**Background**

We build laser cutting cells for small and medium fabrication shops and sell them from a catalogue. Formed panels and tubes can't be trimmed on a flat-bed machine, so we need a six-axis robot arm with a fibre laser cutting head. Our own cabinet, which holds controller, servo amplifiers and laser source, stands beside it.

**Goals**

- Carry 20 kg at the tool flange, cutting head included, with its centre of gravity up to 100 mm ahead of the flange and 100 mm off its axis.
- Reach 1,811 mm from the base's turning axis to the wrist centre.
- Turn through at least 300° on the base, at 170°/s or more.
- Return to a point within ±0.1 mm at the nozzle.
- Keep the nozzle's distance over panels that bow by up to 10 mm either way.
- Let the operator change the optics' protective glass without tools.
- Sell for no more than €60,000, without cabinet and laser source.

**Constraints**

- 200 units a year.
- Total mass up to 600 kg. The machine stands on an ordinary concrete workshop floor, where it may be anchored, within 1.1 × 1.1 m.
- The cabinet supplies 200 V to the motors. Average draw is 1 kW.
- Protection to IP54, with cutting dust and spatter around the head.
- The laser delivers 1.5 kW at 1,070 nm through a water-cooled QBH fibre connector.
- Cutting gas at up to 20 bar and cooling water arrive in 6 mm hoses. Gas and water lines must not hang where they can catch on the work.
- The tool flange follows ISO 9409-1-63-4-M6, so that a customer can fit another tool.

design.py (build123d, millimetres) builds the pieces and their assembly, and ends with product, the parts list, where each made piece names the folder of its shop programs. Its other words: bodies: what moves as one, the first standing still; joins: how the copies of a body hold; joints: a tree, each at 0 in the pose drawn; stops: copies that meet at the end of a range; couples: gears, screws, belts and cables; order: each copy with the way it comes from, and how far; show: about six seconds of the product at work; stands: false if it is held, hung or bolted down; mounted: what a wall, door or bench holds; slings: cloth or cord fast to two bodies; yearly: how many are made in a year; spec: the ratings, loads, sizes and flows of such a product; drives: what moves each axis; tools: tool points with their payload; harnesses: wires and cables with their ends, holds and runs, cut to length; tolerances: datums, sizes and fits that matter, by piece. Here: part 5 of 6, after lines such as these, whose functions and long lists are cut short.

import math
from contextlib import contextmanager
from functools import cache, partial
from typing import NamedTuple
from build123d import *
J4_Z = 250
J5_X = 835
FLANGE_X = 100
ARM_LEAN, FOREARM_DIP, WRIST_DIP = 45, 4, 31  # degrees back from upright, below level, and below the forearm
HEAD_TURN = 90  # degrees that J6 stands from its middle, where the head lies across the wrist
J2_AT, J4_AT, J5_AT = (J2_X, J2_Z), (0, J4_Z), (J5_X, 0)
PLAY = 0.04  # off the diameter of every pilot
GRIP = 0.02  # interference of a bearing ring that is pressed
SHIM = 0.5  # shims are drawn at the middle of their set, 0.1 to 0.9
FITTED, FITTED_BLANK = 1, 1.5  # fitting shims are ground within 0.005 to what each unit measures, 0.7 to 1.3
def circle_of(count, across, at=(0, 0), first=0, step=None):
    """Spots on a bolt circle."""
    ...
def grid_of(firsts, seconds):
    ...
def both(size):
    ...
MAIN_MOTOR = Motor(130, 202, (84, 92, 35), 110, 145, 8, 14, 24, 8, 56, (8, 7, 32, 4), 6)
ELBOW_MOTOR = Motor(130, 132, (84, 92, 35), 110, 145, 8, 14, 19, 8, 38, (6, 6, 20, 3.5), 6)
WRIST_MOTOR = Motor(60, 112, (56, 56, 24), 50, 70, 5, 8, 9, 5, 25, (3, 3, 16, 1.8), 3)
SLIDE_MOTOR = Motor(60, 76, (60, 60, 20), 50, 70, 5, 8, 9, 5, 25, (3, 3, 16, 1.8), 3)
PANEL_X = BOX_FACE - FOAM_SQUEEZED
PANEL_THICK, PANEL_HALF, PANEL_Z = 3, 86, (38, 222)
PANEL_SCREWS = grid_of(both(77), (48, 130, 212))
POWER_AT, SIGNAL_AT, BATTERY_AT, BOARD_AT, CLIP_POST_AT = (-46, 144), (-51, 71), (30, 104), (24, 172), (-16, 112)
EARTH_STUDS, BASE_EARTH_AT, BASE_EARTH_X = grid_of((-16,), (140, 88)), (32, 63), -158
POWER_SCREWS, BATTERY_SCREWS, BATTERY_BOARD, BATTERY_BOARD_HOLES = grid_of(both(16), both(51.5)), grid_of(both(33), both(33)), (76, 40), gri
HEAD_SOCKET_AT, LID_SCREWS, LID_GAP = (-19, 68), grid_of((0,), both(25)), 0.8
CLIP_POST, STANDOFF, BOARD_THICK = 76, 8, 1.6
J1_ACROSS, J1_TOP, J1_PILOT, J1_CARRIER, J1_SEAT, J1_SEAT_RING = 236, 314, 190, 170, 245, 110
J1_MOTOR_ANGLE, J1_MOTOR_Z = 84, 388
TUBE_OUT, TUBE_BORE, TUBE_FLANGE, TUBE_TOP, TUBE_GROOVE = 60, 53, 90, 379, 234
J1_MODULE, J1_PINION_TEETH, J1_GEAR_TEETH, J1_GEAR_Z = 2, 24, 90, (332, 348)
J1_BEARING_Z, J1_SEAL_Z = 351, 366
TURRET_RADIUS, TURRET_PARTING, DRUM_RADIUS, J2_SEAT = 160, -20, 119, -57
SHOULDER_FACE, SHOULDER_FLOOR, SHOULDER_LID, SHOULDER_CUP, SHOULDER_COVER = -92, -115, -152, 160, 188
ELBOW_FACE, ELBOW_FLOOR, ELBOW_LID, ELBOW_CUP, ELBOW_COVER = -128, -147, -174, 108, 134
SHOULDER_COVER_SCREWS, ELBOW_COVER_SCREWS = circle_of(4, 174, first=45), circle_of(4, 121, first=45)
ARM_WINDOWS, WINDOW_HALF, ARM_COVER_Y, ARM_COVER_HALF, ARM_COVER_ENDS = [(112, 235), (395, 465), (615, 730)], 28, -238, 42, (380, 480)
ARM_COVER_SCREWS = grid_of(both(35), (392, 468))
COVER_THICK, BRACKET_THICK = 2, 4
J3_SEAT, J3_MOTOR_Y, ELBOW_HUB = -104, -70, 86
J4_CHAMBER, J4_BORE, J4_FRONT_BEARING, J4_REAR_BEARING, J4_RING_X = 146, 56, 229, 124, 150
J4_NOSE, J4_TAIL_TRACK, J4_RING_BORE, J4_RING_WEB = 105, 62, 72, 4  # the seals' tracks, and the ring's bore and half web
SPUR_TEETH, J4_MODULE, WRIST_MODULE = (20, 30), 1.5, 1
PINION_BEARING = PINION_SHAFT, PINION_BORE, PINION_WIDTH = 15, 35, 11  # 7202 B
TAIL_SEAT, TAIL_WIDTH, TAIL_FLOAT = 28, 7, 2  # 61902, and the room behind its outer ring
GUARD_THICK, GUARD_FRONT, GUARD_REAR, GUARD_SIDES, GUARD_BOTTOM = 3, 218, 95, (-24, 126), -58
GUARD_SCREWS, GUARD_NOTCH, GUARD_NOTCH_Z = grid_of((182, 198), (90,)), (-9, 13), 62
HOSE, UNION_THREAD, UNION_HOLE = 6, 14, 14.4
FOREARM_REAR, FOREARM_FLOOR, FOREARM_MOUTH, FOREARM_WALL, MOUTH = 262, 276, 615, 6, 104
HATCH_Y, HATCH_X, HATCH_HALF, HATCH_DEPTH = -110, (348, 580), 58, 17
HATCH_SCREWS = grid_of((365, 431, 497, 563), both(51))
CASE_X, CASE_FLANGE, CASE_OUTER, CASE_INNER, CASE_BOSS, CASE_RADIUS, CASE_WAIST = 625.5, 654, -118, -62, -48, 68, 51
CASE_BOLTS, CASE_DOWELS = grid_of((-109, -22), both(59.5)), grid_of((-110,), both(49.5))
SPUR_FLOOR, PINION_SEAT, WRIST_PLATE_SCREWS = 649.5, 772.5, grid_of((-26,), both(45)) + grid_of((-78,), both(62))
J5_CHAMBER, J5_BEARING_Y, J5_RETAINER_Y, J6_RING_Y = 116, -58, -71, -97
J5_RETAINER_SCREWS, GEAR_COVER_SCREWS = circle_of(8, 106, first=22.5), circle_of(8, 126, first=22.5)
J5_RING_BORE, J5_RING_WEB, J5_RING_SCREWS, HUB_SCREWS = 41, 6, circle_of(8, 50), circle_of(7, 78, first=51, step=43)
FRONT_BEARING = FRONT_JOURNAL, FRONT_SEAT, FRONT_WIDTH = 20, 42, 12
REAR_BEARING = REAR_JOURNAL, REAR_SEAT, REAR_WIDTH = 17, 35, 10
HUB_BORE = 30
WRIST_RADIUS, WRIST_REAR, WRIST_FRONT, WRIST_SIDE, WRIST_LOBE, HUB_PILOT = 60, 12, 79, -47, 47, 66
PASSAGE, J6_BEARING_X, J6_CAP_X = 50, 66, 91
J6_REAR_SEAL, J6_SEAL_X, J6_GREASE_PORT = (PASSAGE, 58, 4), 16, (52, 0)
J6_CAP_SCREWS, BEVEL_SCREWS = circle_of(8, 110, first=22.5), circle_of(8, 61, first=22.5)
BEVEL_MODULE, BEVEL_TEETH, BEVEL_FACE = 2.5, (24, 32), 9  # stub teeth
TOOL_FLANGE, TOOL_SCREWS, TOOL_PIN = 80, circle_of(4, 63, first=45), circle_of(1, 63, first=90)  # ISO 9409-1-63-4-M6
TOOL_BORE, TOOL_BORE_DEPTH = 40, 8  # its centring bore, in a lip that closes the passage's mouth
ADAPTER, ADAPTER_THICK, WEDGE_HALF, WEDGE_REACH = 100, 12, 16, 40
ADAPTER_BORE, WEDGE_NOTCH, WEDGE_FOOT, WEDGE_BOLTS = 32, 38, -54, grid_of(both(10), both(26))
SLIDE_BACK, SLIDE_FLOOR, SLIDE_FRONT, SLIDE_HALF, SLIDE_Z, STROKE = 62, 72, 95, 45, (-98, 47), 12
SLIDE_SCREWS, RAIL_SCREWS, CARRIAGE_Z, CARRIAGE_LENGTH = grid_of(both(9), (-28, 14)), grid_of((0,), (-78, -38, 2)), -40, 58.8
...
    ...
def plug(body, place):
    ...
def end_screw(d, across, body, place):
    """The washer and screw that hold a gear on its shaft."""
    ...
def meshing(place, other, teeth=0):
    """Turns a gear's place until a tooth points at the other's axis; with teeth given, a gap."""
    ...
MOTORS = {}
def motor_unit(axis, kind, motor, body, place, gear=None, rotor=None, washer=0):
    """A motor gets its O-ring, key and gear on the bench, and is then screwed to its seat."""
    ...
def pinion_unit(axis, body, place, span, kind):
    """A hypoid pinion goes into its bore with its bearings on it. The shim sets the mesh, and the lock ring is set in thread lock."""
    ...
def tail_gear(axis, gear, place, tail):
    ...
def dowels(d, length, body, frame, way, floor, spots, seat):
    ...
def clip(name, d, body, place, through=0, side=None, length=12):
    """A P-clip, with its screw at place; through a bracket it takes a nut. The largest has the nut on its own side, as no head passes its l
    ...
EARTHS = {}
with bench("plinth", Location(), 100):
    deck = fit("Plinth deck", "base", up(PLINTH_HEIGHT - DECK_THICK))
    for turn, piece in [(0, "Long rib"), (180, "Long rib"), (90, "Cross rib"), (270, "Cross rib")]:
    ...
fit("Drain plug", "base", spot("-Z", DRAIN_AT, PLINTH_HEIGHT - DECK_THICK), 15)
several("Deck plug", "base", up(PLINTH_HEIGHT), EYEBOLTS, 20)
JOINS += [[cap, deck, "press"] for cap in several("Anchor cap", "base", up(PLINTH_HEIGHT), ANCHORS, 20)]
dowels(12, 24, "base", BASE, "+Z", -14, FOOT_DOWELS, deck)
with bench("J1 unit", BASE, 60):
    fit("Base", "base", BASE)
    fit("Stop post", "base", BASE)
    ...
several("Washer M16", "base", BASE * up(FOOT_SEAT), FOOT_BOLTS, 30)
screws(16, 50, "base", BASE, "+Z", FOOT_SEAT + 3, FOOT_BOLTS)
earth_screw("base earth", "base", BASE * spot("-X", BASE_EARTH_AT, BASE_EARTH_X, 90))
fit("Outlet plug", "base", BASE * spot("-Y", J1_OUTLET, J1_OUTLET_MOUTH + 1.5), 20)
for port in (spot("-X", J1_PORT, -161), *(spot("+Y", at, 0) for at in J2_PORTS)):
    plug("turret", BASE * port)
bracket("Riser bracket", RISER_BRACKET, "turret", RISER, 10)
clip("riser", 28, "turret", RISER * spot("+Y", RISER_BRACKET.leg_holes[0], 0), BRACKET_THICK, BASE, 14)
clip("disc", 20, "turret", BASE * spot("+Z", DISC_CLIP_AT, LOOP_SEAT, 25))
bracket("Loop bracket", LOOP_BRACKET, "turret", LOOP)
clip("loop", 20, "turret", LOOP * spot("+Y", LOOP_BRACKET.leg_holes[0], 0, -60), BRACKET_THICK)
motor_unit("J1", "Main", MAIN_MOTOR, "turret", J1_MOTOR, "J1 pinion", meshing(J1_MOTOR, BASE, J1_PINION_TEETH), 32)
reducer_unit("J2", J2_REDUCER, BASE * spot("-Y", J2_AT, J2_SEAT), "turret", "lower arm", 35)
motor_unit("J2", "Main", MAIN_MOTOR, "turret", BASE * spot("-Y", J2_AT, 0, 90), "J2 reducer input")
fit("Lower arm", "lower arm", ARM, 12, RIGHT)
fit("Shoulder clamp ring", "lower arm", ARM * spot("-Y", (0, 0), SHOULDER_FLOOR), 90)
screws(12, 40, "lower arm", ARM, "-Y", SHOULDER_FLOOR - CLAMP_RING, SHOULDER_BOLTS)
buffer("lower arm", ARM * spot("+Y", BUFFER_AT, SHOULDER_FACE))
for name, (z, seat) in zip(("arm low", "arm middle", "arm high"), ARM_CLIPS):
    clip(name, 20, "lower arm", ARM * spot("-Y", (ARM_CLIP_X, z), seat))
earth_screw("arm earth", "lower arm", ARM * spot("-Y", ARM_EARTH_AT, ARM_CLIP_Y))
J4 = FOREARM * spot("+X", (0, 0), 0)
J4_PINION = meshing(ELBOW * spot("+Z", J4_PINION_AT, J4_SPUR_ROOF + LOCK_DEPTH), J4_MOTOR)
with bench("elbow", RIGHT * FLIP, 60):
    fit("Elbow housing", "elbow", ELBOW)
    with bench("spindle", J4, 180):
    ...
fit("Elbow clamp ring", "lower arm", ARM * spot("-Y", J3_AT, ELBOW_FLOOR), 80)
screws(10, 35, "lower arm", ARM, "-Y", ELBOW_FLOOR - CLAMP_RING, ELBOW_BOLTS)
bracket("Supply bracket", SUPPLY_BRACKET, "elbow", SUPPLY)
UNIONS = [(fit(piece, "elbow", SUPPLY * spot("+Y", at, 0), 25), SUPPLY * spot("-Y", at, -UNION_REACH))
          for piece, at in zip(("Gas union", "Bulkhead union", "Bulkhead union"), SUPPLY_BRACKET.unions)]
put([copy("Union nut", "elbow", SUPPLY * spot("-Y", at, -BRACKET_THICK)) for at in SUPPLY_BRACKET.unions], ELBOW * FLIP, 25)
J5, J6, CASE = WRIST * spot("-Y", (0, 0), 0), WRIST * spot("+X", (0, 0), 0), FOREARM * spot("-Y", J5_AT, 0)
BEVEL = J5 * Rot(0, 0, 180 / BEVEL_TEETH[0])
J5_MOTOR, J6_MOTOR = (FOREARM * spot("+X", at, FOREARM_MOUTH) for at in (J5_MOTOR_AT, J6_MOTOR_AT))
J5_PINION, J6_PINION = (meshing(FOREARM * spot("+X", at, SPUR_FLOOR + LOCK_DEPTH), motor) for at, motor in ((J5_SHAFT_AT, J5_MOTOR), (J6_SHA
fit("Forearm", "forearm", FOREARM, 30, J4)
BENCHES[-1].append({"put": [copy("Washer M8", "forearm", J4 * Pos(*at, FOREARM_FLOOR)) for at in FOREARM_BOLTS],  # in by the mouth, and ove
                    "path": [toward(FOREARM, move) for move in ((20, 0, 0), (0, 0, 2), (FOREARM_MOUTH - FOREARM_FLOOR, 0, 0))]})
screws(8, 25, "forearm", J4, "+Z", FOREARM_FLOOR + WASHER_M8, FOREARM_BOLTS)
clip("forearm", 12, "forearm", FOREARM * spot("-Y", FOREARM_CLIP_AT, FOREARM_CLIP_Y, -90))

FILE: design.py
with bench("wrist unit", J4, 180):
    fit("Wrist gear case", "forearm", FOREARM)
    bearing("J5 bearing", "crossed roller bearing 60 x 90 x 13, split outer ring, 24.3 kN", (60, 90, 13), CASE * up(-J5_BEARING_Y), ["forearm"], ["wrist"], travel=70)
    fit("J5 retainer", "forearm", CASE * up(-J5_RETAINER_Y))
    screws(4, 10, "forearm", CASE, "+Z", 3 - J5_RETAINER_Y, J5_RETAINER_SCREWS)
    seal((90, 105, 7), "forearm", CASE * up(0.5 - CASE_BOSS), "Wrist gear case-1")
    with bench("wrist", J5 * FLIP, 70):
        fit("Wrist housing", "wrist", WRIST)
        seal(J6_REAR_SEAL, "wrist", J6 * up(J6_SEAL_X), "Wrist housing-1", J6, 80)
        for way, level in zip(WRIST_GREASE_PORTS, both(WRIST_RADIUS - 0.5)):
            fit("Grease plug", "wrist", WRIST * spot(way, J6_GREASE_PORT, level), 15)
        with bench("flange", J6, 80):
            fit("Tool flange", "flange", J6)
            bearing("J6 bearing", "crossed roller bearing 70 x 100 x 13, split outer ring, 27.7 kN", (70, 100, 13), J6 * up(J6_BEARING_X), ["wrist"], ["flange"], J6 * FLIP)
            fit("Bevel ring gear", "flange", J6, 30, J6 * FLIP)
            fit("Passage sleeve", "flange", J6, 30, J6 * FLIP, "Bevel ring gear-1")
            screws(4, 25, "flange", J6, "+Z", BEVEL_HEADS, BEVEL_SCREWS)
        fit(bought("O-ring 101", "ORING 101x1.5", o_ring, 101, 1.5), "wrist", J6 * up((J6_RING_SEAT + WRIST_FRONT) / 2), 30)
        fit("J6 cap", "wrist", J6, 30)
        screws(4, 16, "wrist", J6, "+Z", J6_CAP_X - 4, J6_CAP_SCREWS)
        seal((TOOL_FLANGE, 95, 7), "wrist", J6 * up(J6_CAP_X - 0.5) * FLIP, "J6 cap-1")
        with bench("hub", J5, 40):
            fit("J5 hub", "wrist", J5)
            fit("Bevel shim", "wrist", J5 * up(-WRIST_SIDE - SHIM), 30, J5 * FLIP)
            spigot_ring(HUB_PILOT, "wrist", J5 * up(HUB_GROOVE))
            seal((FRONT_JOURNAL, HUB_BORE, 7), "wrist", J5 * up(HUB_SHOULDERS[0] + 1), "J5 hub-1")  # between the hypoid sets' oil and the bevel pair's grease
            bearing("Bevel bearing", "angular contact ball bearing 7004 A, 20 x 42 x 12, 30 degrees, 10.3 kN", FRONT_BEARING, J5 * up(HUB_START), ["wrist", "J5 hub-1"], ["bevel shaft"], J5 * FLIP)
            fit("Bevel pinion", "bevel shaft", BEVEL, 80, J5 * FLIP)
            fit("Bevel shaft shim", "bevel shaft", J5 * up(HUB_SHOULDERS[1] - FITTED), 40)
            bearing("Bevel rear bearing", "angular contact ball bearing 7003 A, 17 x 35 x 10, 30 degrees, 6.4 kN", REAR_BEARING, J5 * up(HUB_SHOULDERS[1]), ["wrist", "J5 hub-1"], ["bevel shaft"])
        screws(5, 12, "wrist", J5, "+Z", HUB_HEADS, HUB_SCREWS)
    fit("J5 ring shim", "wrist", J5 * up(-J5_RETAINER_Y))
    fit("J5 hypoid ring", "wrist", J5 * up(FITTED - J5_RETAINER_Y))
    screws(5, 16, "wrist", J5, "+Z", J5_RING_WEB + FITTED - J5_RETAINER_Y, J5_RING_SCREWS)
    pinion_unit("J5", "forearm", J5_PINION, WRIST_PINION_SPAN, "Wrist")
    pinion_unit("J6", "forearm", J6_PINION, WRIST_PINION_SPAN, "Wrist")
    fit("Bevel shaft shim", "bevel shaft", J5 * up(HUB_TIP), 40)
    fit("J6 hypoid ring", "bevel shaft", BEVEL * up(-J6_RING_Y) * FLIP, 40, J5, "Bevel pinion-1")
    end_screw(5, 20, "bevel shaft", BEVEL * up(BEVEL_END + 0.5))
    with bench("gear cover", CASE, 30):
        fit("Gear cover", "forearm", CASE)
        spigot_ring(J5_CHAMBER, "forearm", CASE * up(-CASE_OUTER - 4.7))
        plug("forearm", CASE * Pos(*WRIST_FILLER, 8 - CASE_OUTER))
        fit("Sight glass", "forearm", CASE * Pos(*WRIST_SIGHT, 8 - CASE_OUTER), 20)
    screws(4, 12, "forearm", CASE, "+Z", 4 - CASE_OUTER, GEAR_COVER_SCREWS)
    tail_gear("J5", "Wrist spur gear", J5_PINION, WRIST_TAIL)
    tail_gear("J6", "Wrist spur gear", J6_PINION, WRIST_TAIL)
    dowels(5, 24, "forearm", FOREARM, "-X", CASE_X + 7, CASE_DOWELS, "Wrist gear case-1")
    with bench("motor plate", J4 * FLIP, 30):
        fit("Wrist motor plate", "forearm", FOREARM)
        fit("Motor plate O-ring", "forearm", FOREARM, 20, J4)
    screws(4, 14, "forearm", FOREARM, "-X", FOREARM_MOUTH + 4.5, WRIST_PLATE_SCREWS)
    for axis, place, shaft in (("J5", J5_MOTOR, J5_PINION), ("J6", J6_MOTOR, J6_PINION)):
        motor_unit(axis, "Wrist", WRIST_MOTOR, "forearm", place, "Wrist motor pinion", meshing(place, shaft, SPUR_TEETH[0]), 13)
several("Washer M8", "forearm", J4 * up(CASE_FLANGE), CASE_BOLTS, 10)
screws(8, 55, "forearm", J4, "+Z", CASE_FLANGE + WASHER_M8, CASE_BOLTS)

# ---------------------------------------------------------------- Slide and laser head
AHEAD, TOOL = HEAD * spot("+X", (0, 0), 0), J6 * up(FLANGE_X)
SCREW, BEAM, SENSOR = HEAD * Pos(*SCREW_AT), HEAD * Pos(*BEAM_AT), HEAD * spot("-Y", SENSOR_AT, -SADDLE_HALF)
QBH = BEAM * up(RECEIVER_END) * Rot(0, 0, PLUG_TURN)
HOSES = {name: HEAD * spot("-Y", at, -HEAD_HALF, aim) for name, at, aim in [("gas", GAS_PORT, 105), ("water out", WATER_PORTS[0], 122), ("head in", WATER_PORTS[1], 85)]}
HOSES |= {name: QBH * spot("-Y", at, -PLUG_FLAT, aim) for name, at, aim in zip(("plug out", "water in"), PLUG_PORTS.spots, (-95, 180))}
dowels(6, 16, "flange", TOOL, "+Z", -8, TOOL_PIN, "Tool flange-1")
with bench("adapter", TOOL, 30):
    fit("Head wedge", "flange", HEAD)
    fit("Tool adapter", "flange", TOOL, 20, TOOL * FLIP)
    screws(6, 16, "flange", TOOL, "-Z", 6.5, WEDGE_BOLTS)
screws(6, 16, "flange", TOOL, "+Z", 5.5, TOOL_SCREWS)
fit("Slide base", "flange", HEAD, 30, AHEAD)
screws(5, 16, "flange", HEAD, "+X", SLIDE_FLOOR - 5.5, SLIDE_SCREWS)
fit("Motor stool", "flange", HEAD)
screws(5, 20, "flange", HEAD, "-Z", SLIDE_ROOF, STOOL_SCREWS)
fit("Rail", "flange", HEAD, 40, AHEAD)
screws(3, 12, "flange", HEAD, "+X", SLIDE_FLOOR + 5.5, RAIL_SCREWS)

fit("Carriage", "saddle", HEAD, 100, HEAD * FLIP)
dowels(SLIDE_PIN, 32, "flange", HEAD, "+X", SLIDE_FRONT - 32, SLIDE_STOPS, "Slide base-1")
for k, at in enumerate(SLIDE_STOPS):
    fit("Slide buffer", "flange", HEAD * spot("+X", at, SLIDE_FLOOR), 30, press=f"Dowel {SLIDE_PIN}x32-{k + 1}")
with bench("saddle", AHEAD, 0):
    fit("Saddle", "saddle", HEAD)
    put([copy("Ball nut", "saddle", SCREW * up(SADDLE_Z[1])), copy("Ball screw", "Slide rotor", SCREW)], HEAD, 90)
    put([copy("Bellows foot", "saddle", SCREW * up(NUT_TOP)), copy("Screw bellows", "flange", SCREW * up(NUT_TOP + BELLOWS_FOOT)),
         copy("Bellows top", "flange", SCREW * up(SLIDE_Z[1] - BELLOWS_TOP))], HEAD, 80)
    screws(4, 14, "saddle", HEAD, "+Z", NUT_TOP + BELLOWS_FOOT, NUT_SCREWS)
BENCHES[-1][-1] = {"put": ["@saddle"], "path": [toward(HEAD, move) for move in ((0, 0, -10), (8, 0, 0), (0, 0, -50), (60, 0, 0))]}  # the screw goes up through the stool, then the saddle over the pins
screws(3, 12, "saddle", HEAD, "+X", SADDLE_X[0] + 8.5, CARRIAGE_SCREWS)
screws(3, 16, "flange", HEAD, "+Z", BELLOWS_HEADS, BELLOWS_SCREWS)
fit("Slide shield", "flange", HEAD * up(SLIDE_Z[0] - COVER_THICK), 20, HEAD * FLIP)
screws(4, 10, "flange", HEAD, "-Z", SLIDE_Z[0] - COVER_THICK, SHIELD_SCREWS, button=True)
put([copy("Screw support", "flange", SCREW * up(STOOL_FLOOR)), copy("Screw support race", "Slide rotor", SCREW * up(STOOL_FLOOR))], HEAD, 80)
screws(3, 16, "flange", HEAD, "+Z", SUPPORT_TOP, SUPPORT_UNIT_SCREWS)
fit("Screw lock nut, thread lock", "Slide rotor", SCREW * up(SUPPORT_TOP + 0.5))
fit("Coupling", "Slide rotor", SCREW)
motor_unit("Slide", "Slide", SLIDE_MOTOR, "flange", HEAD * spot("-Z", SCREW_AT, STOOL_TOP, -90))
JOINS += [["Screw bellows-1", f"Bellows {flange}-1", "crimp"] for flange in ("foot", "top")]
JOINS += [["Coupling-1", "Ball screw-1", "clamp"], ["Coupling-1", "Slide motor rotor-1", "clamp"]]
clip("slide", 16, "flange", HEAD * spot("-Y", SLIDE_CLIP_AT, -SLIDE_HALF, -SLIDE_CLIP_LEAN), length=10)
with bench("laser head", AHEAD, 60):
    fit("Head body", "saddle", HEAD)
    fit("Water plug", "saddle", HEAD * Pos(*WATER_WAY, HEAD_Z[1] - 0.5), 15)
    for piece, place in [("Focus lens", up(FOCUS_LENS_Z)), ("Lens spacer", up(0)), ("Collimating lens", up(COLLIMATOR_Z) * FLIP), ("Lens ring", up(0))]:
        fit(piece, "saddle", BEAM * place, 110, BEAM)
    with bench("barrel", BEAM, 40):
        fit("Collimator barrel", "saddle", BEAM)
        spigot_ring(BARREL_NOSE, "saddle", BEAM * up(BARREL_FOOT + 3))
        fit("Focus ring", "saddle", BEAM, 40)
    fit("Barrel lock screw", "saddle", BEAM * spot("+X", (0, BARREL_LOCK_Z), BARREL_KEYSEAT.floor + 8), 15)
    put([copy("Fibre receiver", "saddle", BEAM), copy("Fibre plug", "saddle", QBH)], BEAM, 20)
    fit(bought("O-ring 25", "ORING 25x2", o_ring, 25, 2), "saddle", BEAM * up(HEAD_Z[0] + 0.72), 20, BEAM * FLIP)  # FKM
    fit("Nozzle holder", "saddle", BEAM, 20, BEAM * FLIP)
    fit("Centring block", "saddle", HEAD, 100, BEAM * FLIP)
    screws(3, 14, "saddle", HEAD, "-Z", HEAD_END + 3.5, CENTRING_BOLTS)
    for way, (at, face) in CENTRING_SCREWS.items():
        fit("Centring screw", "saddle", HEAD * spot(way, at, face), 15)
    for piece in ("Ceramic ring", "Nozzle"):
        fit(piece, "saddle", BEAM, 20, BEAM * FLIP)
    fittings = [fit("Gas fitting" if name == "gas" else "Hose fitting", "saddle", place, 15) for name, place in HOSES.items()]
screws(4, 40, "saddle", HEAD, "+X", BEAM_AT[0] + 9, HEAD_SCREWS)
with bench("drawer", AHEAD, 50):
    fit("Glass drawer", "saddle", HEAD)
    fit("Drawer gasket", "saddle", AHEAD * up(HEAD_FRONT - DRAWER_FACE - DRAWER_GASKET.thick), 50, AHEAD * FLIP)
    fit("Cover glass", "saddle", BEAM * up(GLASS_SEAT - GLASS_THICK), 30, BEAM * FLIP)
    fit(bought("O-ring 24.5", "ORING 24.5x3", o_ring, 24.5, 3), "saddle", BEAM * up(DRAWER_FLOOR + GLASS_SEAL / 2), 30, BEAM * FLIP)  # FKM; it also keeps the glass in the drawer
several("Thumb screw", "saddle", AHEAD * up(HEAD_FRONT), DRAWER_SCREWS, 15)
several("Standoff", "saddle", SENSOR, SENSOR_BOARD_HOLES, 15)
fit("Sensor board", "saddle", SENSOR * up(STANDOFF), 20)
screws(3, 6, "saddle", SENSOR, "+Z", STANDOFF + BOARD_THICK, SENSOR_BOARD_HOLES)
GROMMET_SPOTS = grid_of((0,), both((SENSOR_COVER[1] - HOOD_WALL) / 2))
GROMMETS = [fit(piece, "saddle", SENSOR * Pos(*at), 20) for piece, at in zip(("Hood grommet", "Hood grommet 4"), GROMMET_SPOTS)]

# ---------------------------------------------------------------- Connector panel; the harnesses are laid; covers
INSIDE = BASE * spot("+X", (0, 0), PANEL_X)
POWER, SIGNAL, BATTERY = (BASE * spot("-X", at, PANEL_X - PANEL_THICK) for at in (POWER_AT, SIGNAL_AT, BATTERY_AT))
with bench("panel", POWER, 200):  # all that passes through the panel is bedded in sealant, which isn't drawn
    fit("Connector panel", "base", INSIDE * up(-PANEL_THICK))
    fit("Panel gasket", "base", INSIDE, 20)
    several("Panel spacer", "base", INSIDE, PANEL_SCREWS, 15)
    for piece, place, thick, length, spots in (("Power socket", POWER, 4, 14, POWER_SCREWS), ("Battery box", BATTERY, 3, 12, BATTERY_SCREWS)):
        fit(piece, "base", place)
        screws(4, length, "base", place, "+Z", thick, spots, button=True, lock=False)
        nuts(4, "base", place, "-Z", -PANEL_THICK, spots)
    fit("Signal socket", "base", SIGNAL, 30)
    fit("Socket nut", "base", INSIDE * Pos(*SIGNAL_AT), 20)
    fit("Head socket", "base", BASE * spot("-X", HEAD_SOCKET_AT, PANEL_X - PANEL_THICK, 90), 25)
    fit("Panel nut", "base", BASE * spot("+X", HEAD_SOCKET_AT, PANEL_X, 90), 25)
    studs = screws(5, 16, "base", BASE, "-X", PANEL_X - PANEL_THICK, EARTH_STUDS, button=True, lock=False)
    several("Toothed washer", "base", INSIDE, EARTH_STUDS, 15)
    nuts(5, "base", INSIDE, "+Z", TOOTHED, EARTH_STUDS)
    for name, stud, at, turn in zip(("earth", "bond"), studs, EARTH_STUDS, (0, 90)):
        EARTHS[name] = stud, INSIDE * Pos(*at, TOOTHED + 4.7) * Rot(0, 0, turn)
    several("Standoff", "base", INSIDE * Pos(*BOARD_AT), BATTERY_BOARD_HOLES, 15)
    nuts(3, "base", INSIDE * Pos(*BOARD_AT), "-Z", -PANEL_THICK, BATTERY_BOARD_HOLES)
    fit("Battery board", "base", INSIDE * Pos(*BOARD_AT, STANDOFF), 20)
    screws(3, 6, "base", INSIDE * Pos(*BOARD_AT), "+Z", STANDOFF + BOARD_THICK, BATTERY_BOARD_HOLES)
    fit("Clip post", "base", INSIDE * Pos(*CLIP_POST_AT), 20)
    clip("base", 28, "base", INSIDE * Pos(*CLIP_POST_AT, CLIP_POST) * Rot(0, 0, 90), CLIP_POST + PANEL_THICK, length=90)
    nuts(5, "base", INSIDE, "+Z", TOOTHED + 4.7 + LUG, EARTH_STUDS)  # they clamp the earth lugs
for piece, body, place, seat in (("Cable bush", "turret", BASE * up(J1_MOTOR_Z - 8), "Turret-1"), ("Adapter bush", "flange", TOOL, "Tool adapter-1")):
    BENCHES[-1].append({"put": [copy(piece, body, place)], "in_place": "opened"})
    JOINS.append([f"{piece}-1", seat, "press"])
screws(5, 16, "base", BASE, "-X", PANEL_X - PANEL_THICK, PANEL_SCREWS)
several("Backup cell", "base", BATTERY * up(3 - CELL_LENGTH), CELLS, 60)
fit("Lid gasket", "base", BATTERY * up(3), 20)
fit("Battery lid", "base", BATTERY * up(3 + LID_GAP), 20)
screws(4, 12, "base", BATTERY, "+Z", 7 + LID_GAP, LID_SCREWS, button=True, lock=False)
for piece, place, spots in [("Shoulder cover", spot("-Y", (0, 0), SHOULDER_LID), SHOULDER_COVER_SCREWS), ("Elbow cover", spot("-Y", J3_AT, ELBOW_LID), ELBOW_COVER_SCREWS),
                            ("Cable cover", spot("-Y", (0, 0), ARM_COVER_Y), ARM_COVER_SCREWS)]:
    fit(piece, "lower arm", ARM * place, 25)
    screws(5, 10, "lower arm", ARM * place, "+Z", COVER_THICK, spots, button=True)
fit("Motor guard", "elbow", ELBOW, 130, J4)
for way, level in zip(("-Y", "+Y"), GUARD_SIDES):
    screws(4, 10, "elbow", ELBOW, way, level, GUARD_SCREWS, button=True)
fit("Cover gasket", "forearm", FOREARM * spot("-Y", (0, 0), HATCH_Y), 30)
fit("Forearm cover", "forearm", FOREARM, 30, CASE)
screws(5, 16, "forearm", FOREARM, "-Y", HATCH_Y - 7, HATCH_SCREWS)
fit("Sensor hood", "saddle", SENSOR, 30)
screws(3, 25, "saddle", SENSOR, "+Z", SENSOR_COVER[2], SENSOR_COVER_SCREWS)


# ================================================================ Tolerances
def close_fits(machining, *more):
    """Bored seats and dowel holes are held to H7; those over 100 are measured, and brought to size by the cutter's offset."""
    features = []
    for way, cuts_there in machining.items():
        for cut in cuts_there:
            if type(cut) is Bore and (cut.fit or cut.d in more):
                features.append({"at": point(way, cut.at, (cut.mouth + cut.floor) / 2), "d": cut.d, "size": "H7"})
            if type(cut) is Dowels:
                features += [{"at": point(way, at, cut.mouth - sum(WAYS[way]) * cut.depth / 2), "d": cut.d, "size": "H7"} for at in cut.spots]
    return {"general": "ISO 2768-mK", "features": features}


def turned_fits(profile, sizes, machining=None):
    """The limits of a turned piece's seats, by their diameters as drawn."""
    fits = close_fits(machining or {})
    fits["features"] += [{"at": (0, 0, (a[1] + b[1]) / 2), "d": a[0], "size": sizes[a[0]]} for a, b in zip(profile, profile[1:] + profile[:1]) if a[0] == b[0] and a[0] in sizes]
    return fits

TOLERANCES = {
    "Base": close_fits(BASE_MACHINING), "Turret": close_fits(TURRET_MACHINING, MAIN_MOTOR.pilot), "Lower arm": close_fits(ARM_MACHINING),
    "Elbow housing": close_fits(ELBOW_MACHINING, ELBOW_MOTOR.pilot), "Forearm": close_fits(FOREARM_MACHINING), "Wrist gear case": close_fits(GEAR_CASE_MACHINING),
    "Wrist housing": close_fits(WRIST_MACHINING), "Wrist motor plate": close_fits(WRIST_MOTOR_PLATE.machining), "J4 motor plate": close_fits(J4_MOTOR_PLATE.machining),
    "Plinth deck": close_fits(DECK_MACHINING), "Slide base": close_fits(SLIDE_BASE.machining), "Motor stool": close_fits(MOTOR_STOOL.machining), "Saddle": close_fits(SADDLE.machining),
    "Head body": close_fits(HEAD_BODY.machining, OPTIC + 0.1),
    "Cable tube": turned_fits(CABLE_TUBE, {TUBE_OUT: "h8", TUBE_OUT - PLAY: "h7"}),
    "Centre gear": turned_fits(CENTRE_GEAR.blank, {72: "H6", 80 + GRIP: "h5"}),
    "J4 spindle": turned_fits(J4_SPINDLE, {J4_TAIL_TRACK: "h8", 70: "h5", J4_RING_BORE - PLAY: "h7", 100 + GRIP: "h5", J4_NOSE - PLAY: "h6"}),
    "J4 rear cap": turned_fits(J4_REAR_CAP, {90: "H7", J4_CHAMBER - PLAY: "h7"}),
    "J5 hub": turned_fits(J5_HUB, {FRONT_SEAT - GRIP: "H6", REAR_SEAT - GRIP: "H6", HUB_BORE: "H8", J5_RING_BORE - PLAY: "h7", 60: "h5", HUB_PILOT - PLAY: "h7", 90: "h8"}),
    "Bevel pinion": turned_fits(BEVEL_PINION, {FRONT_JOURNAL: "js5", REAR_JOURNAL: "js5"}), "Bevel ring gear": turned_fits(BEVEL_RING, {70: "h5", SLEEVE_OUT: "H6"}),
    "Passage sleeve": turned_fits(PASSAGE_SLEEVE, {PASSAGE: "h8", SLEEVE_OUT + 0.06: "h7"}),
    "Wrist outer spacer": turned_fits(WRIST_OUTER_SPACER, {TAIL_SEAT: "H7", PINION_BORE - PLAY: "h7"}),
    "Tool flange": turned_fits(TOOL_FLANGE_RING, {70: "h5", TOOL_FLANGE - PLAY: "h6", TOOL_BORE: "H7"}, TOOL_FLANGE_HOLES),
    "J6 cap": turned_fits(J6_CAP, {95: "H8"}), "Gear cover": turned_fits(GEAR_COVER, {J5_CHAMBER - PLAY: "h8"}),
    "Tool adapter": turned_fits(TOOL_ADAPTER, {TOOL_FLANGE: "H7"}), "Collimator barrel": turned_fits(COLLIMATOR_BARREL, {BARREL_NOSE - PLAY: "h7"}),
    "together": [["Wrist gear case", "Wrist motor plate"], ["Elbow housing", "J4 motor plate"]]}
TOLERANCES["Motor stool"]["features"].append({"at": (*SCREW_AT, STOOL_FLOOR - 5), "d": 28, "size": "H7"})  # the seat of the screw's support
# The shoulders that the fitting shims make up for are held so that the shims' range is enough
for name, shoulders in {"J4 spindle": [(48, 0, J4_RING_SEAT), (51, 0, J4_FRONT_BEARING + 13)], "Elbow housing": [(J4_FRONT_BEARING, 60, J4_Z)], "Wrist gear case": [(J5_X, J5_BEARING_Y, 43)],
                        "J5 hub": [(32, 0, -J5_BEARING_Y), *((HUB_BORE / 2 + 1.5, 0, z) for z in HUB_SHOULDERS)],
                        "Bevel pinion": [(FRONT_JOURNAL / 2 + 1.5, 0, HUB_START), (REAR_JOURNAL / 2 + 0.6, 0, HUB_SHOULDERS[1] - FITTED)]}.items():
    TOLERANCES[name]["features"] += [{"at": at, "place": 0.05} for at in shoulders]
for feature in TOLERANCES["Elbow housing"]["features"] + TOLERANCES["Wrist gear case"]["features"]:
    if feature.get("d") == PINION_BORE:
        feature["position"] = 0.1


# ================================================================ Motion
def hinge(name, on, moves, place, span=None):
    return {"name": name, "type": "hinge", "on": on, "moves": moves, "at": where(place), "axis": toward(place), **({"range": span} if span else {})}


ELBOW_BEND = ARM_LEAN + FOREARM_DIP
JOINTS = [
    hinge("J1", "base", "turret", BASE * up(J1_TOP - 30), [-170, 170]),
    hinge("J2", "turret", "lower arm", BASE * spot("+Y", J2_AT, J2_SEAT), [ARM_LEAN - 100, ARM_LEAN + 160]),  # the arm's own; this plinth takes the last 18 degrees
    hinge("J3", "lower arm", "elbow", ELBOW * spot("-Y", (0, 0), J3_SEAT), [ELBOW_BEND - 88, ELBOW_BEND + 173]),
    hinge("J4", "elbow", "forearm", J4 * up(J4_FRONT_BEARING), [-200, 200]),
    # J5 has all its travel with J6 within 30 degrees of its middle; where J6 turns the head's top toward the forearm, the controller ends that side at 75 degrees
    hinge("J5", "forearm", "wrist", J5 * up(-J5_BEARING_Y), [WRIST_DIP - 140, WRIST_DIP + 140]) | {"after": {"J6": -HEAD_TURN}},
    hinge("J6", "wrist", "flange", J6 * up(J6_BEARING_X), [-HEAD_TURN - 270, -HEAD_TURN + 270]),
    {"name": "Slide", "type": "slide", "on": "flange", "moves": "saddle", "at": where(HEAD, (SADDLE_X[0], 0, CARRIAGE_Z)), "axis": toward(HEAD), "range": both(STROKE)},
    hinge("centre gear", "turret", "centre gear", BASE * up(J1_BEARING_Z)), hinge("bevel shaft", "wrist", "bevel shaft", J5 * up(HUB_START)),
    hinge("J4 pinion", "elbow", "J4 pinion", J4_PINION), hinge("J5 pinion", "forearm", "J5 pinion", J5_PINION), hinge("J6 pinion", "forearm", "J6 pinion", J6_PINION),
    *(hinge(f"{axis} rotor", motor["body"], f"{axis} rotor", motor["place"]) for axis, motor in MOTORS.items())]
SPUR_RATIO = -SPUR_TEETH[1] / SPUR_TEETH[0]
# Turning J5 also turns the J6 train, which the controller makes good; each couple names one drive
COUPLES = [{"follows": follows, "drive": drive, "ratio": ratio, "between": between, **({"unit": True} if unit else {})} for follows, drive, ratio, between, unit in [
    ("centre gear", "J1", 36, ["J1 reducer input-1", "J1 reducer carrier-1"], True), ("J1 rotor", "centre gear", J1_GEAR_TEETH / J1_PINION_TEETH, ["J1 pinion-1", "Centre gear-1"], False),
    ("J2 rotor", "J2", -153, ["J2 reducer input-1", "J2 reducer carrier-1"], True), ("J3 rotor", "J3", -141, ["J3 reducer input-1", "J3 reducer carrier-1"], True),
    ("J4 pinion", "J4", 48, ["J4 hypoid pinion-1", "J4 hypoid ring-1"], True), ("J4 rotor", "J4 pinion", SPUR_RATIO, ["J4 motor pinion-1", "J4 spur gear-1"], False),
    ("J5 pinion", "J5", 48, ["J5 hypoid pinion-1", "J5 hypoid ring-1"], True), ("J5 rotor", "J5 pinion", SPUR_RATIO, ["Wrist motor pinion-1", "Wrist spur gear-1"], False),
    ("bevel shaft", "J6", -BEVEL_TEETH[1] / BEVEL_TEETH[0], ["Bevel pinion-1", "Bevel ring gear-1"], False),
    ("J6 pinion", "bevel shaft", 24, ["J6 hypoid pinion-1", "J6 hypoid ring-1"], True), ("J6 rotor", "J6 pinion", SPUR_RATIO, ["Wrist motor pinion-2", "Wrist spur gear-2"], False),
    ("Slide rotor", "Slide", 180, ["Ball screw-1", "Ball nut-1"], True)]]
# Rated: the motor's torque x the ratio x 0.8 for the cycloidal reducers, 0.7 for the hypoid sets, and no more than reducer or slide bears
DRIVES = [{"joint": axis, "by": MOTORS[axis]["copies"][:2], "rated": rated, "peak": peak, "speed": speed, "brake": True, **({"with": "J5"} if axis == "J6" else {})}
          for axis, rated, peak, speed in [("J1", 980, 2400, 195), ("J2", 1220, 3100, 175), ("J3", 470, 1100, 180), ("J4", 80, 200, 360),
                                           ("J5", 64, 160, 360), ("J6", 40, 80, 550), ("Slide", 400, 900, 100)]]


def pose(angles, seconds, slide=0, steady=False):
    return {"move": {**{f"J{k + 1}": angle for k, angle in enumerate(angles)}, "Slide": slide}, "seconds": seconds, **({"steady": True} if steady else {})}


SEAM_START, SEAM_CROWN, SEAM_END, CLEANING = (-23, 45, 32, 52, -13, -42), (0, 39, 32, 0, -1, 0), (23, 45, 32, -52, -13, 42), (70, 10, -10, 0, 45, 0)
SHOW = [pose(SEAM_START, 1.2, STROKE), pose(SEAM_START, 0.3, -STROKE), pose(SEAM_CROWN, 1.2, -STROKE, True), pose(SEAM_END, 1.2, -STROKE, True),
        pose(SEAM_END, 0.3, STROKE), pose(CLEANING, 1.1, STROKE), pose((0,) * 6, 1)]


# ================================================================ Wiring
# Rails, all from the controller's cabinet, whose stop circuit cuts the amplifiers and lets the brakes fall in:
#   200 V three-phase from one servo amplifier a motor, through the power socket: J1 and J2 14 A, J3 5 A, J4 3 A, J5 and J6 2.5 A
#   24 V for the brakes from the amplifier's brake output, through the power socket: 0.8 A at J1 to J3, 0.4 A at J4 to J6
#   5 V, 0.72 A for the six encoders, through the signal socket and the battery board; their data pairs go to the axis card
#   6 V, 0.3 mA from four C cells for the encoders' memory, through fuse and diode on the battery board
#   200 V 0.9 A and 24 V 0.4 A for the slide's motor and brake, through the power socket
#   5 V 0.12 A for the slide's encoder and 12 V 30 mA for the sensor board, through the head socket; their RS-422 pairs go to the height control
# Earth: each motor's core earths its link, and the panel, the base and the lower arm have wires of their own; all are under 0.1 ohm.
# All signals run as twisted pairs in screens, which the signal and head sockets lead on to the cabinet.
# Cutting gas, cooling water and the fibre come from the laser source through the air to brackets on the elbow, so that no hose enters the base.
AXES = ["J1", "J2", "J3", "J4", "J5", "J6"]
DATA_LINES = [f"{axis}_{line}" for axis in AXES for line in "AB"]
ENCODER_PINS = [[net for axis in group for net in (f"{axis}_A", f"{axis}_B", "+5V", "GND", "VBAT", "SCREEN")] for group in (AXES[:2], AXES[2:])]  # the turret's header, and the arm's
SIGNAL_PINS = DATA_LINES + ["+5V", "GND", "BAT_LOW", "GND", "SCREEN"]
SENSOR_PINS = ["+12V", "GND", "HEIGHT_A", "HEIGHT_B", "SCREEN"]
PHASES = {"J1": (2.5, 9.5, 14), "J2": (2.5, 9.5, 14), "J3": (0.5, 5.5, 5), "J4": (0.34, 5, 3), "J5": (0.34, 5, 2.5), "J6": (0.34, 5, 2.5), "Slide": (0.34, 5, 0.9)}  # mm2, across, amps
ENCODER_CORES = [("blue", 0.02), ("white", 0.02), ("red", 0.12), ("black", 0.12), ("orange", 0.001), ("grey", 0)]
RAIL_CORES = {"+12V": ("red", 0.03), "+5V": ("red", 0.72), "GND": ("black", 0.36), "SCREEN": ENCODER_CORES[-1]}


def end(on, by, place, **more):
    return {"on": on, "by": by, "at": where(place), "out": toward(place), "row": toward(place, (1, 0, 0)), **more}


def contacts(on, by, place, spots, **more):
    return end(on, by, place, pins={str(k + 1): where(place, at) for k, at in enumerate(spots)}, **more)


def motor_ends(axis):
    """All plugs are round and sealed; those of J4 and the slide are angled."""
    motor, leaving = MOTORS[axis], {"J4": ELBOW * Rot(0, -90, 0), "Slide": HEAD * Rot(0, -135, 0)}.get(axis)
    angled = {"exit": toward(leaving), "row": toward(leaving, (1, 0, 0))} if leaving else {}
    return {f"{axis} {use}": end(motor["copies"][2 if axis in AXES[4:] else 0], by, mouth, keyed=f"by the length of its branch and its {axis} label", **angled)
            for use, by, mouth in zip(("power", "encoder"), ("M17 7", "M12 8") if axis in AXES[:3] else ("M12 power 6", "M8 6"), motor["sockets"])}


def motor_cable(axis, first):
    section, across, amps = PHASES[axis]
    lines = [*((phase, colour, amps) for phase, colour in zip("UVW", ("brown", "black", "grey"))), ("PE", f"green-yellow {max(section, 1)} mm2", 0),
             *((f"BRAKE{pole}", f"{colour} 0.34 mm2", 0.8 if axis in AXES[:3] else 0.4) for pole, colour in (("+", "yellow"), ("-", "blue")))]
    return {"kind": f"6x{section} PTFE 600 V robot cable", "d": across, "from": "power", "to": f"{axis} power",
            "cores": [[f"{axis}_{line}", str(first + k), str(k + 1), *core] for k, (line, *core) in enumerate(lines)]}


def encoder_cable(axis, source, first):
    nets = f"{axis}_A", f"{axis}_B", "+5V", "GND", "VBAT", "SCREEN"
    return {"kind": "5x0.14 PTFE screened robot cable, twisted pairs, with drain", "d": 4.4, "from": source, "to": f"{axis} encoder",
            "cores": [[net, str(first + k), str(k + 1), *core] for k, (net, core) in enumerate(zip(nets, ENCODER_CORES))]}


def hose(start, stop):
    return {"kind": "black PA12 hose 6x4, 25 bar" if stop == "gas" else "black PU hose 6x4", "d": HOSE, "from": start, "to": stop}


def fork(frame, at, along):
    return {"at": where(frame, at), "along": toward(frame, along)}


def run(start, length, stop, frame=BASE, *points, cover=None):
    return {"via": [start, length, *(where(frame, p) for p in points), stop], **({"cover": cover} if cover else {})}


braided, sleeved = partial(run, cover="braid"), partial(run, cover="sleeve")
ON_BENCH = {"after": HOLDS["base"]["by"]}  # these ends are made, and this clip closed, before the panel goes into the base
HOOD_HOLDS = [{"by": grommet, **fork(SENSOR, (*at, GROMMET_HEIGHT), (0, 1, 0))} for grommet, at in zip(GROMMETS, GROMMET_SPOTS)]
EARTH_ENDS = {name: end(screw, "ring M5", lug * Rot(-90, 0, 0), row=toward(lug), **(ON_BENCH if screw in studs else {})) for name, (screw, lug) in EARTHS.items()}
SUPPLIES, FIBRE_HOLD = ("gas", "water in", "water out"), HOLDS.pop("fibre")
HOSE_ENDS = {name: end(fitting, "fitting", HOSES[name] * FITTING_MOUTH) for name, fitting in zip(HOSES, fittings)}
ARM_HARNESS = {
    "name": "Arm", "after": "@panel",  # its clips stand in the order with their links, but are closed only now
    "ends": {"power": contacts("Power socket-1", "ferrule", POWER * up(-10) * FLIP, [(5 * i - 12.5, 8 * j - 24) for j in range(7) for i in range(6)] + grid_of((0,), both(33)), **ON_BENCH),
             "turret encoders": {"board": "Battery board-1", "ref": "J4", **ON_BENCH}, "arm encoders": {"board": "Battery board-1", "ref": "J1", **ON_BENCH},
             "sensor": {"board": "Sensor board-1", "ref": "J1"},
             "head socket": contacts("Head socket-1", "solder", INSIDE * Pos(*HEAD_SOCKET_AT, 10 - PANEL_THICK), circle_of(9, 7) + circle_of(3, 2.6), **ON_BENCH),
             "earth": EARTH_ENDS["earth"], "arm earth": EARTH_ENDS["arm earth"],
             **{name: plug for axis in PHASES for name, plug in motor_ends(axis).items()},
             **{name: HOSE_ENDS[name] for name in SUPPLIES},
             **{f"{name} union": end(union, "fitting", mouth) for name, (union, mouth) in zip(SUPPLIES, UNIONS)}},
    "holds": {**HOLDS, "base": HOLDS["base"] | ON_BENCH, "bush": {"by": "Cable bush-1", **fork(BASE, (0, 0, J1_MOTOR_Z - 4), (0, 0, 1))}, "hood": HOOD_HOLDS[1],
              "panel fork": fork(BASE, (-80, -35, 165), (0.2, -0.9, -0.4)), "J1 fork": fork(BASE, (-70, 48, 438), (0, 1, -0.6)), "J2 fork": fork(BASE, (85, 28, 445), (1, 0.15, -0.7)),
              "elbow fork": fork(ELBOW, (75, -75, 170), (-0.4, 1, -0.3)), "J4 fork": fork(ELBOW, (100, 0, 30), (0.5, 0, -1)),
              "seal": fork(BASE, (0, 0, J1_MOTOR_Z - 30), (0, 0, 1)), "supply fork": fork(ELBOW, (85, -105, 235), (-1, 0.6, 0)),
              "adapter": {"by": "Adapter bush-1", **fork(TOOL, (0, 0, ADAPTER_THICK / 2), (0, 0, 1))}, "head fork": {"tie": "Fibre receiver-1", **fork(BEAM, (-12, -18, 85), (0, 0, -1))}},
    "runs": [
        # In the base; the cables lie loose in a turn round the J1 axis, and rise through the tube to the bush, which turns with them
        braided("power", 170, "base", BASE, (-115, -55, 145), (-88, -72, 122), (-85, -52, 96)),
        run("power", 105, "earth", BASE, (-135, -35, 172)),
        run("turret encoders", 100, "panel fork"), braided("arm encoders", 125, "panel fork"), run("head socket", 150, "base", BASE, (-120, -35, 62), (-90, -58, 76)),
        braided("panel fork", 135, "base", BASE, (-70, -68, 130), (-80, -52, 96)),
        run("base", 700, "seal", BASE, (-70, 45, 75), (-15, 80, 55), (55, 58, 45), (78, -5, 55), (50, -55, 90), (8, -35, 150), (0, 0, 215), (0, 0, 320)),
        # In the bush they are potted in a glue-lined shrink sleeve, which shuts the gaps between them
        run("seal", 26, "bush", cover="shrink"), run("bush", 48.2, "riser", cover="shrink"),
        # On the turret
        braided("riser", 148, "J1 fork", BASE, (-8, 0, 475), (-40, 4, 492), (-66, 18, 470)),

        run("J1 fork", 145, "J1 power", BASE, (-70, 90, 428), (-68, 124, 460)), run("J1 fork", 125, "J1 encoder", BASE, (-70, 78, 436), (-68, 98, 475)),
        braided("riser", 135, "J2 fork", BASE, (4, 4, 470), (28, 16, 482), (55, 23, 468)),
        run("J2 fork", 145, "J2 power", BASE, (140, 45, 432)), run("J2 fork", 135, "J2 encoder", BASE, (125, 50, 432)),
        braided("riser", 315, "disc", BASE, (-10, -8, 480), (-55, -16, 495), (-110, -22, 450), (-128, -50, 395)),
        braided("disc", 200, "loop", BASE, (-72, -165, 368), (-25, -208, 368)),
        # Past J2, inside the lower arm, and past J3
        braided("loop", 455, "arm low", BASE, (118, -216, 420), (170, -216, 445), (192, -218, 490), (160, -222, 550)),
        braided("arm low", 268, "arm middle"), braided("arm middle", 258, "arm high"), run("arm low", 95, "arm earth", ARM, (8, -208, 218)),
        braided("arm high", 305, "elbow", ELBOW, (0, -225, -15), (45, -222, 45)),
        # On the elbow, and through J4 to the wrist motors
        braided("elbow", 175, "elbow fork", ELBOW, (126, -166, 158), (108, -125, 180)),
        run("elbow fork", 170, "J3 power", ELBOW, (40, -40, 140), (-5, -48, 110)), run("elbow fork", 155, "J3 encoder", ELBOW, (50, -48, 150), (22, -48, 105)),
        braided("elbow fork", 185, "J4 fork", ELBOW, (72, -20, 120)),
        run("J4 fork", 63, "J4 power"), run("J4 fork", 85, "J4 encoder"),
        braided("elbow fork", 200, "roll", ELBOW, (40, -25, 172), (12, -12, 205), (28, -10, 240)),
        braided("roll", 458, "forearm", FOREARM, (150, -12, -12), (280, -12, -10), (320, 10, -40), (345, -30, -45)),
        run("forearm", 73, "J5 power"), run("forearm", 86, "J5 encoder"), run("forearm", 53, "J6 power"), run("forearm", 69, "J6 encoder"),
        # The head's hoses and cables run through J4, the forearm and the hollow wrist; they sag in the forearm and bow ahead of it, which gives J5 its slack
        braided("elbow", 172, "supply fork", ELBOW, (133, -165, 175), (122, -135, 220)), *(run(f"{name} union", length, "supply fork") for name, length in zip(SUPPLIES, (85, 95, 115))),
        sleeved("supply fork", 205, "conduit", FOREARM, (15, -55, -5), (15, -5, 0)),
        sleeved("conduit", 920, "adapter", FOREARM, (180, 10, -4), (290, 10, -15), (450, 10, -48), (600, -5, -5), (725, -10, 45), (810, 0, 20), (860, 0, -15)),
        sleeved("adapter", 130, "slide", HEAD, (27, -20, -19), (42, -50, -16)),
        run("slide", 140, "Slide power"), run("slide", 170, "Slide encoder"), run("slide", 185, "water in", HEAD, (105, -60, 110)),
        sleeved("slide", 180, "head fork", HEAD, (100, -52, 105), (130, -38, 122)), run("head fork", 115, "hood", HEAD, (125, -42, 25)), run("hood", 13, "sensor"),
        run("head fork", 165, "gas", HEAD, (146, -34, -20)), run("head fork", 78, "water out")],
    "wires": [["PE", "power.43", "earth.1", "AWG14 PTFE green-yellow"], ["PE", "power.44", "arm earth.1", "1.5 mm2 PTFE flex green-yellow"]],
    "cables": [*(motor_cable(axis, 6 * k + 1) for k, axis in enumerate(PHASES)),
               *(encoder_cable(axis, source, 6 * k + 1) for source, group in (("turret encoders", AXES[:2]), ("arm encoders", AXES[2:])) for k, axis in enumerate(group)),
               encoder_cable("Slide", "head socket", 1),
               {"kind": "4x0.14 PTFE screened robot cable, twisted pairs, with drain", "d": 4.1, "from": "head socket", "to": "sensor",
                "cores": [[net, str(k + 7), str(k + 1), RAIL_CORES.get(net, ENCODER_CORES[k % 2])[0], 0.03] for k, net in enumerate(SENSOR_PINS)]},
               *(hose(f"{name} union", name) for name in SUPPLIES)]}
# The water cools the fibre's plug first and then the head; 1.5 l/min take 2.3 bar between the unions
WATER_LINK = {"name": "Water link", "after": fittings[-1], "ends": {name: HOSE_ENDS[name] for name in ("plug out", "head in")},
              "runs": [run("plug out", 79, "head in")], "cables": [hose("plug out", "head in")]}
# The fibre lies loose in a conduit of its own, which runs through J4 and the forearm; so the wrist's twist spreads over its length
# The conduit leaves the forearm's mouth and passes beside the slide's motor, in a bow of about 130, which is too tight for the fibre; one of 200 is still to be worked out
FIBRE_BOW = [(-200, -110, 150), (-160, -215, 185), (-70, -240, 220), (10, -170, 252), (75, -95, 265), (135, -30, 245), (160, -5, 205)]
FIBRE_WAY = [where(FOREARM, p) for p in ((200, 0, 18), (560, 0, 22), (680, -15, 45))] + [where(HEAD, p) for p in FIBRE_BOW]
FIBRE_LEAD = {
    "name": "Fibre", "after": "@panel",
    "ends": {"laser source": {"by": "open", "body": "elbow", "at": [round(p - 30 * d, 3) for p, d in zip(FIBRE_HOLD["at"], FIBRE_HOLD["along"])], "out": FIBRE_HOLD["along"]},
             "plug": end("Fibre plug-1", "mould", QBH * up(FIBRE_PLUG))},
    "holds": {"clip": FIBRE_HOLD},
    "runs": [run("laser source", 30, "clip", cover="conduit 14"), run("clip", 1520, "plug", Location(), *FIBRE_WAY, cover="conduit 14")],
    "cables": [{"kind": "black armoured fibre", "d": 7, "from": "laser source", "to": "plug"}]}
SIGNAL_LEAD = {
    "name": "Signal lead", "after": "Battery board-1",
    "ends": {"board": {"board": "Battery board-1", "ref": "J2"}, "socket": contacts("Signal socket-1", "solder", SIGNAL * up(-14) * FLIP, circle_of(11, 13) + circle_of(6, 6))},
    "runs": [run("board", 235, "socket", BASE, (-115, 2, 168), (-80, -30, 160), (-75, -60, 115), (-110, -52, 78))],
    "cables": [{"kind": "16x0.14 screened cable, twisted pairs, with drain", "d": 6.9, "from": "board", "to": "socket",
                "cores": [[net, str(k + 1), str(k + 1), *RAIL_CORES.get(net, ENCODER_CORES[k % 2])] for k, net in enumerate(SIGNAL_PINS)]}]}
BATTERY_LEAD = {
    "name": "Battery lead", "after": "Battery board-1",
    "ends": {"board": {"board": "Battery board-1", "ref": "J3"}, "box": end("Battery box-1", "lead", BATTERY * Pos(15, -15, -CELL_LENGTH) * FLIP)},
    "runs": [run("box", 95, "board", BASE, (-108, 46, 140), (-130, 48, 166), cover="twisted")],
    "wires": [["CELLS", "box.1", "board.1", "AWG24 red", 0.01], ["GND", "box.2", "board.2", "AWG24 black", 0.01]]}
SENSING_LEAD = {
    "name": "Sensing lead", "after": GROMMETS[0],
    "ends": {"board": {"board": "Sensor board-1", "ref": "J2"}, "ring": end("Ceramic ring-1", "lead", BEAM * Rot(0, 0, 35) * Pos(-6.8, 0, CONE_END - 3) * Rot(0, -35, 0))},
    "holds": {"hood": HOOD_HOLDS[0]},
    "runs": [run("board", 13, "hood"), run("hood", 120, "ring", HEAD, (123, -36, -108), (146, -14, -145))],
    "cables": [{"kind": "black coax", "d": 2.8, "from": "board", "to": "ring", "cores": [["PROBE", "1", "1", "white", 0.001], ["GUARD", "2", "2", "black", 0.001]]}]}
BONDING_LEAD = {
    "name": "Bonding lead", "after": EARTHS["base earth"][0],
    "ends": {"panel": EARTH_ENDS["bond"], "base": EARTH_ENDS["base earth"]},
    "runs": [run("panel", 200, "base", BASE, (-140, -36, 70), (-95, -10, 30), (-110, 10, 62))],
    "wires": [["PE", "panel.1", "base.1", "AWG14 PTFE green-yellow"]]}
HARNESSES = [SIGNAL_LEAD, BATTERY_LEAD, SENSING_LEAD, BONDING_LEAD, WATER_LINK, ARM_HARNESS, FIBRE_LEAD]


def placed(piece):
    shape = SHAPES[piece]()
    return [place * shape for place in PLACES[piece]]


if __name__ == "__main__":
    assembly = Compound(children=[
        *placed("Plinth deck"),  # Plinth deck
        *placed("Long rib"),  # Long rib
        *placed("Cross rib"),  # Cross rib
        *placed("Plinth skirt"),  # Plinth skirt
        *placed("Plinth foot"),  # Plinth foot
        *placed("Drain plug"),  # Drain plug
        *placed("Deck plug"),  # Deck plug
        *placed("Anchor cap"),  # Anchor cap
        *placed("Dowel 12x24"),  # Dowel 12x24
        *placed("Base"),  # Base
        *placed("Stop post"),  # Stop post
        *placed("Screw M12x30, thread lock"),  # Screw M12x30, thread lock
        *placed("Cable tube"),  # Cable tube
        *placed("O-ring 56.5"),  # O-ring 56.5
        *placed("Screw M5x12, thread lock"),  # Screw M5x12, thread lock
        *placed("Turret"),  # Turret
        *placed("Shaft seal 60"),  # Shaft seal 60
        *placed("Stop dog"),  # Stop dog
        *placed("J1 reducer carrier"),  # J1 reducer carrier
        *placed("J1 reducer case"),  # J1 reducer case
        *placed("J1 reducer input"),  # J1 reducer input
        *placed("O-ring 112"),  # O-ring 112
        *placed("O-ring 192"),  # O-ring 192
        *placed("Centre gear"),  # Centre gear
        *placed("Screw M6x16, thread lock"),  # Screw M6x16, thread lock
        *placed("Thin bearing 80 outer ring"),  # Thin bearing 80 outer ring
        *placed("Thin bearing 80 inner ring"),  # Thin bearing 80 inner ring
        *placed("Screw M10x50, thread lock"),  # Screw M10x50, thread lock
        *placed("Screw M12x45, thread lock"),  # Screw M12x45, thread lock
        *placed("Washer M16"),  # Washer M16
        *placed("Screw M16x50, thread lock"),  # Screw M16x50, thread lock
        *placed("Toothed washer"),  # Toothed washer
        *placed("Outlet plug"),  # Outlet plug
        *placed("Sealing ring"),  # Sealing ring
        *placed("Oil plug"),  # Oil plug
        *placed("Riser bracket"),  # Riser bracket
        *placed("Screw M6x10, thread lock"),  # Screw M6x10, thread lock
        *placed("P-clip 28 band"),  # P-clip 28 band
        *placed("P-clip 28 liner"),  # P-clip 28 liner
        *placed("Nut M6"),  # Nut M6
        *placed("Screw M6x14, thread lock"),  # Screw M6x14, thread lock
        *placed("P-clip 20 band"),  # P-clip 20 band
        *placed("P-clip 20 liner"),  # P-clip 20 liner
        *placed("Loop bracket"),  # Loop bracket
        *placed("Screw M6x12, thread lock"),  # Screw M6x12, thread lock
        *placed("Screw M5x14, thread lock"),  # Screw M5x14, thread lock
        *placed("Nut M5"),  # Nut M5
        *placed("Main motor stator"),  # Main motor stator
        *placed("Main motor rotor"),  # Main motor rotor
        *placed("Main motor encoder"),  # Main motor encoder
        *placed("Key 8x32"),  # Key 8x32
        *placed("J1 pinion"),  # J1 pinion
        *placed("End washer M6"),  # End washer M6
        *placed("Screw M8x25, thread lock"),  # Screw M8x25, thread lock
        *placed("J2 reducer case"),  # J2 reducer case
        *placed("J2 reducer carrier"),  # J2 reducer carrier
        *placed("Screw M10x35, thread lock"),  # Screw M10x35, thread lock
        *placed("J2 reducer input"),  # J2 reducer input
        *placed("Screw M6x20, thread lock"),  # Screw M6x20, thread lock
        *placed("Lower arm"),  # Lower arm
        *placed("Shoulder clamp ring"),  # Shoulder clamp ring
        *placed("Screw M12x40, thread lock"),  # Screw M12x40, thread lock
        *placed("Stop bush"),  # Stop bush
        *placed("Stop buffer"),  # Stop buffer
        *placed("Elbow housing"),  # Elbow housing
        *placed("J4 spindle"),  # J4 spindle
        *placed("Thin bearing 100 outer ring"),  # Thin bearing 100 outer ring
        *placed("Thin bearing 100 inner ring"),  # Thin bearing 100 inner ring
        *placed("J4 ring shim"),  # J4 ring shim
        *placed("J4 hypoid ring"),  # J4 hypoid ring
        *placed("J4 rear cap"),  # J4 rear cap
        *placed("O-ring 142.5"),  # O-ring 142.5
        *placed("Screw M5x25, thread lock"),  # Screw M5x25, thread lock
        *placed("Thin bearing 70 outer ring"),  # Thin bearing 70 outer ring
        *placed("Thin bearing 70 inner ring"),  # Thin bearing 70 inner ring
        *placed("J4 lock nut, thread lock"),  # J4 lock nut, thread lock
        *placed("Shaft seal 62"),  # Shaft seal 62
        *placed("Shaft seal 105"),  # Shaft seal 105
        *placed("Shim 35"),  # Shim 35
        *placed("J4 hypoid pinion"),  # J4 hypoid pinion
        *placed("Pinion bearing outer ring"),  # Pinion bearing outer ring
        *placed("Pinion bearing inner ring"),  # Pinion bearing inner ring
        *placed("J4 spacer"),  # J4 spacer
        *placed("J4 outer spacer"),  # J4 outer spacer
        *placed("Key 4x14"),  # Key 4x14
        *placed("Pinion lock ring"),  # Pinion lock ring
        *placed("J4 spur gear"),  # J4 spur gear
        *placed("End washer M5"),  # End washer M5
        *placed("Screw M5x10, thread lock"),  # Screw M5x10, thread lock
        *placed("Dowel 5x16"),  # Dowel 5x16
        *placed("J4 motor plate"),  # J4 motor plate
        *placed("J4 plate O-ring"),  # J4 plate O-ring
        *placed("Screw M5x16, thread lock"),  # Screw M5x16, thread lock
        *placed("J4 motor stator"),  # J4 motor stator
        *placed("J4 motor rotor"),  # J4 motor rotor
        *placed("J4 motor encoder"),  # J4 motor encoder
        *placed("O-ring 72"),  # O-ring 72
        *placed("Key 5x16"),  # Key 5x16
        *placed("J4 motor pinion"),  # J4 motor pinion
        *placed("End washer M4"),  # End washer M4
        *placed("Screw M4x10, thread lock"),  # Screw M4x10, thread lock
        *placed("Sight glass"),  # Sight glass
        *placed("J3 reducer case"),  # J3 reducer case
        *placed("J3 reducer carrier"),  # J3 reducer carrier
        *placed("O-ring 132"),  # O-ring 132
        *placed("Screw M6x25, thread lock"),  # Screw M6x25, thread lock
        *placed("J3 motor stator"),  # J3 motor stator
        *placed("J3 motor rotor"),  # J3 motor rotor
        *placed("J3 motor encoder"),  # J3 motor encoder
        *placed("Key 6x20"),  # Key 6x20
        *placed("J3 reducer input"),  # J3 reducer input
        *placed("Elbow lug"),  # Elbow lug
        *placed("Roll bracket"),  # Roll bracket
        *placed("P-clip 12 band"),  # P-clip 12 band
        *placed("P-clip 12 liner"),  # P-clip 12 liner
        *placed("P-clip 16 band"),  # P-clip 16 band
        *placed("P-clip 16 liner"),  # P-clip 16 liner
        *placed("Fibre bracket"),  # Fibre bracket
        *placed("Elbow clamp ring"),  # Elbow clamp ring
        *placed("Supply bracket"),  # Supply bracket
        *placed("Gas union"),  # Gas union
        *placed("Bulkhead union"),  # Bulkhead union
        *placed("Union nut"),  # Union nut
        *placed("Forearm"),  # Forearm
        *placed("Washer M8"),  # Washer M8
        *placed("Wrist gear case"),  # Wrist gear case
        *placed("J5 bearing outer ring"),  # J5 bearing outer ring
        *placed("J5 bearing inner ring"),  # J5 bearing inner ring
        *placed("J5 retainer"),  # J5 retainer
        *placed("Shaft seal 90"),  # Shaft seal 90
        *placed("Wrist housing"),  # Wrist housing
        *placed("Shaft seal 50"),  # Shaft seal 50
        *placed("Grease plug"),  # Grease plug
        *placed("Tool flange"),  # Tool flange
        *placed("J6 bearing outer ring"),  # J6 bearing outer ring
        *placed("J6 bearing inner ring"),  # J6 bearing inner ring
        *placed("Bevel ring gear"),  # Bevel ring gear
        *placed("Passage sleeve"),  # Passage sleeve
        *placed("Screw M4x25, thread lock"),  # Screw M4x25, thread lock
        *placed("O-ring 101"),  # O-ring 101
        *placed("J6 cap"),  # J6 cap
        *placed("Screw M4x16, thread lock"),  # Screw M4x16, thread lock
        *placed("Shaft seal 80"),  # Shaft seal 80
        *placed("J5 hub"),  # J5 hub
        *placed("Bevel shim"),  # Bevel shim
        *placed("O-ring 62.5"),  # O-ring 62.5
        *placed("Shaft seal 20"),  # Shaft seal 20
        *placed("Bevel bearing outer ring"),  # Bevel bearing outer ring
        *placed("Bevel bearing inner ring"),  # Bevel bearing inner ring
        *placed("Bevel pinion"),  # Bevel pinion
        *placed("Bevel shaft shim"),  # Bevel shaft shim
        *placed("Bevel rear bearing outer ring"),  # Bevel rear bearing outer ring
        *placed("Bevel rear bearing inner ring"),  # Bevel rear bearing inner ring
        *placed("J5 ring shim"),  # J5 ring shim
        *placed("J5 hypoid ring"),  # J5 hypoid ring
        *placed("J5 hypoid pinion"),  # J5 hypoid pinion
        *placed("Wrist spacer"),  # Wrist spacer
        *placed("Wrist outer spacer"),  # Wrist outer spacer
        *placed("Pinion tail bearing outer ring"),  # Pinion tail bearing outer ring
        *placed("Pinion tail bearing inner ring"),  # Pinion tail bearing inner ring
        *placed("J6 hypoid pinion"),  # J6 hypoid pinion
        *placed("J6 hypoid ring"),  # J6 hypoid ring
        *placed("Gear cover"),  # Gear cover
        *placed("O-ring 112.5"),  # O-ring 112.5
        *placed("Screw M4x12, thread lock"),  # Screw M4x12, thread lock
        *placed("Wrist spur gear"),  # Wrist spur gear
        *placed("Dowel 5x24"),  # Dowel 5x24
        *placed("Wrist motor plate"),  # Wrist motor plate
        *placed("Motor plate O-ring"),  # Motor plate O-ring
        *placed("Screw M4x14, thread lock"),  # Screw M4x14, thread lock
        *placed("Wrist motor stator"),  # Wrist motor stator
        *placed("Wrist motor rotor"),  # Wrist motor rotor
        *placed("Wrist motor encoder"),  # Wrist motor encoder
        *placed("O-ring 52"),  # O-ring 52
        *placed("Key 3x16"),  # Key 3x16
        *placed("Wrist motor pinion"),  # Wrist motor pinion
        *placed("End washer M3"),  # End washer M3
        *placed("Screw M3x8, thread lock"),  # Screw M3x8, thread lock
        *placed("Screw M8x55, thread lock"),  # Screw M8x55, thread lock
        *placed("Dowel 6x16"),  # Dowel 6x16
        *placed("Head wedge"),  # Head wedge
        *placed("Tool adapter"),  # Tool adapter
        *placed("Slide base"),  # Slide base
        *placed("Motor stool"),  # Motor stool
        *placed("Screw M5x20, thread lock"),  # Screw M5x20, thread lock
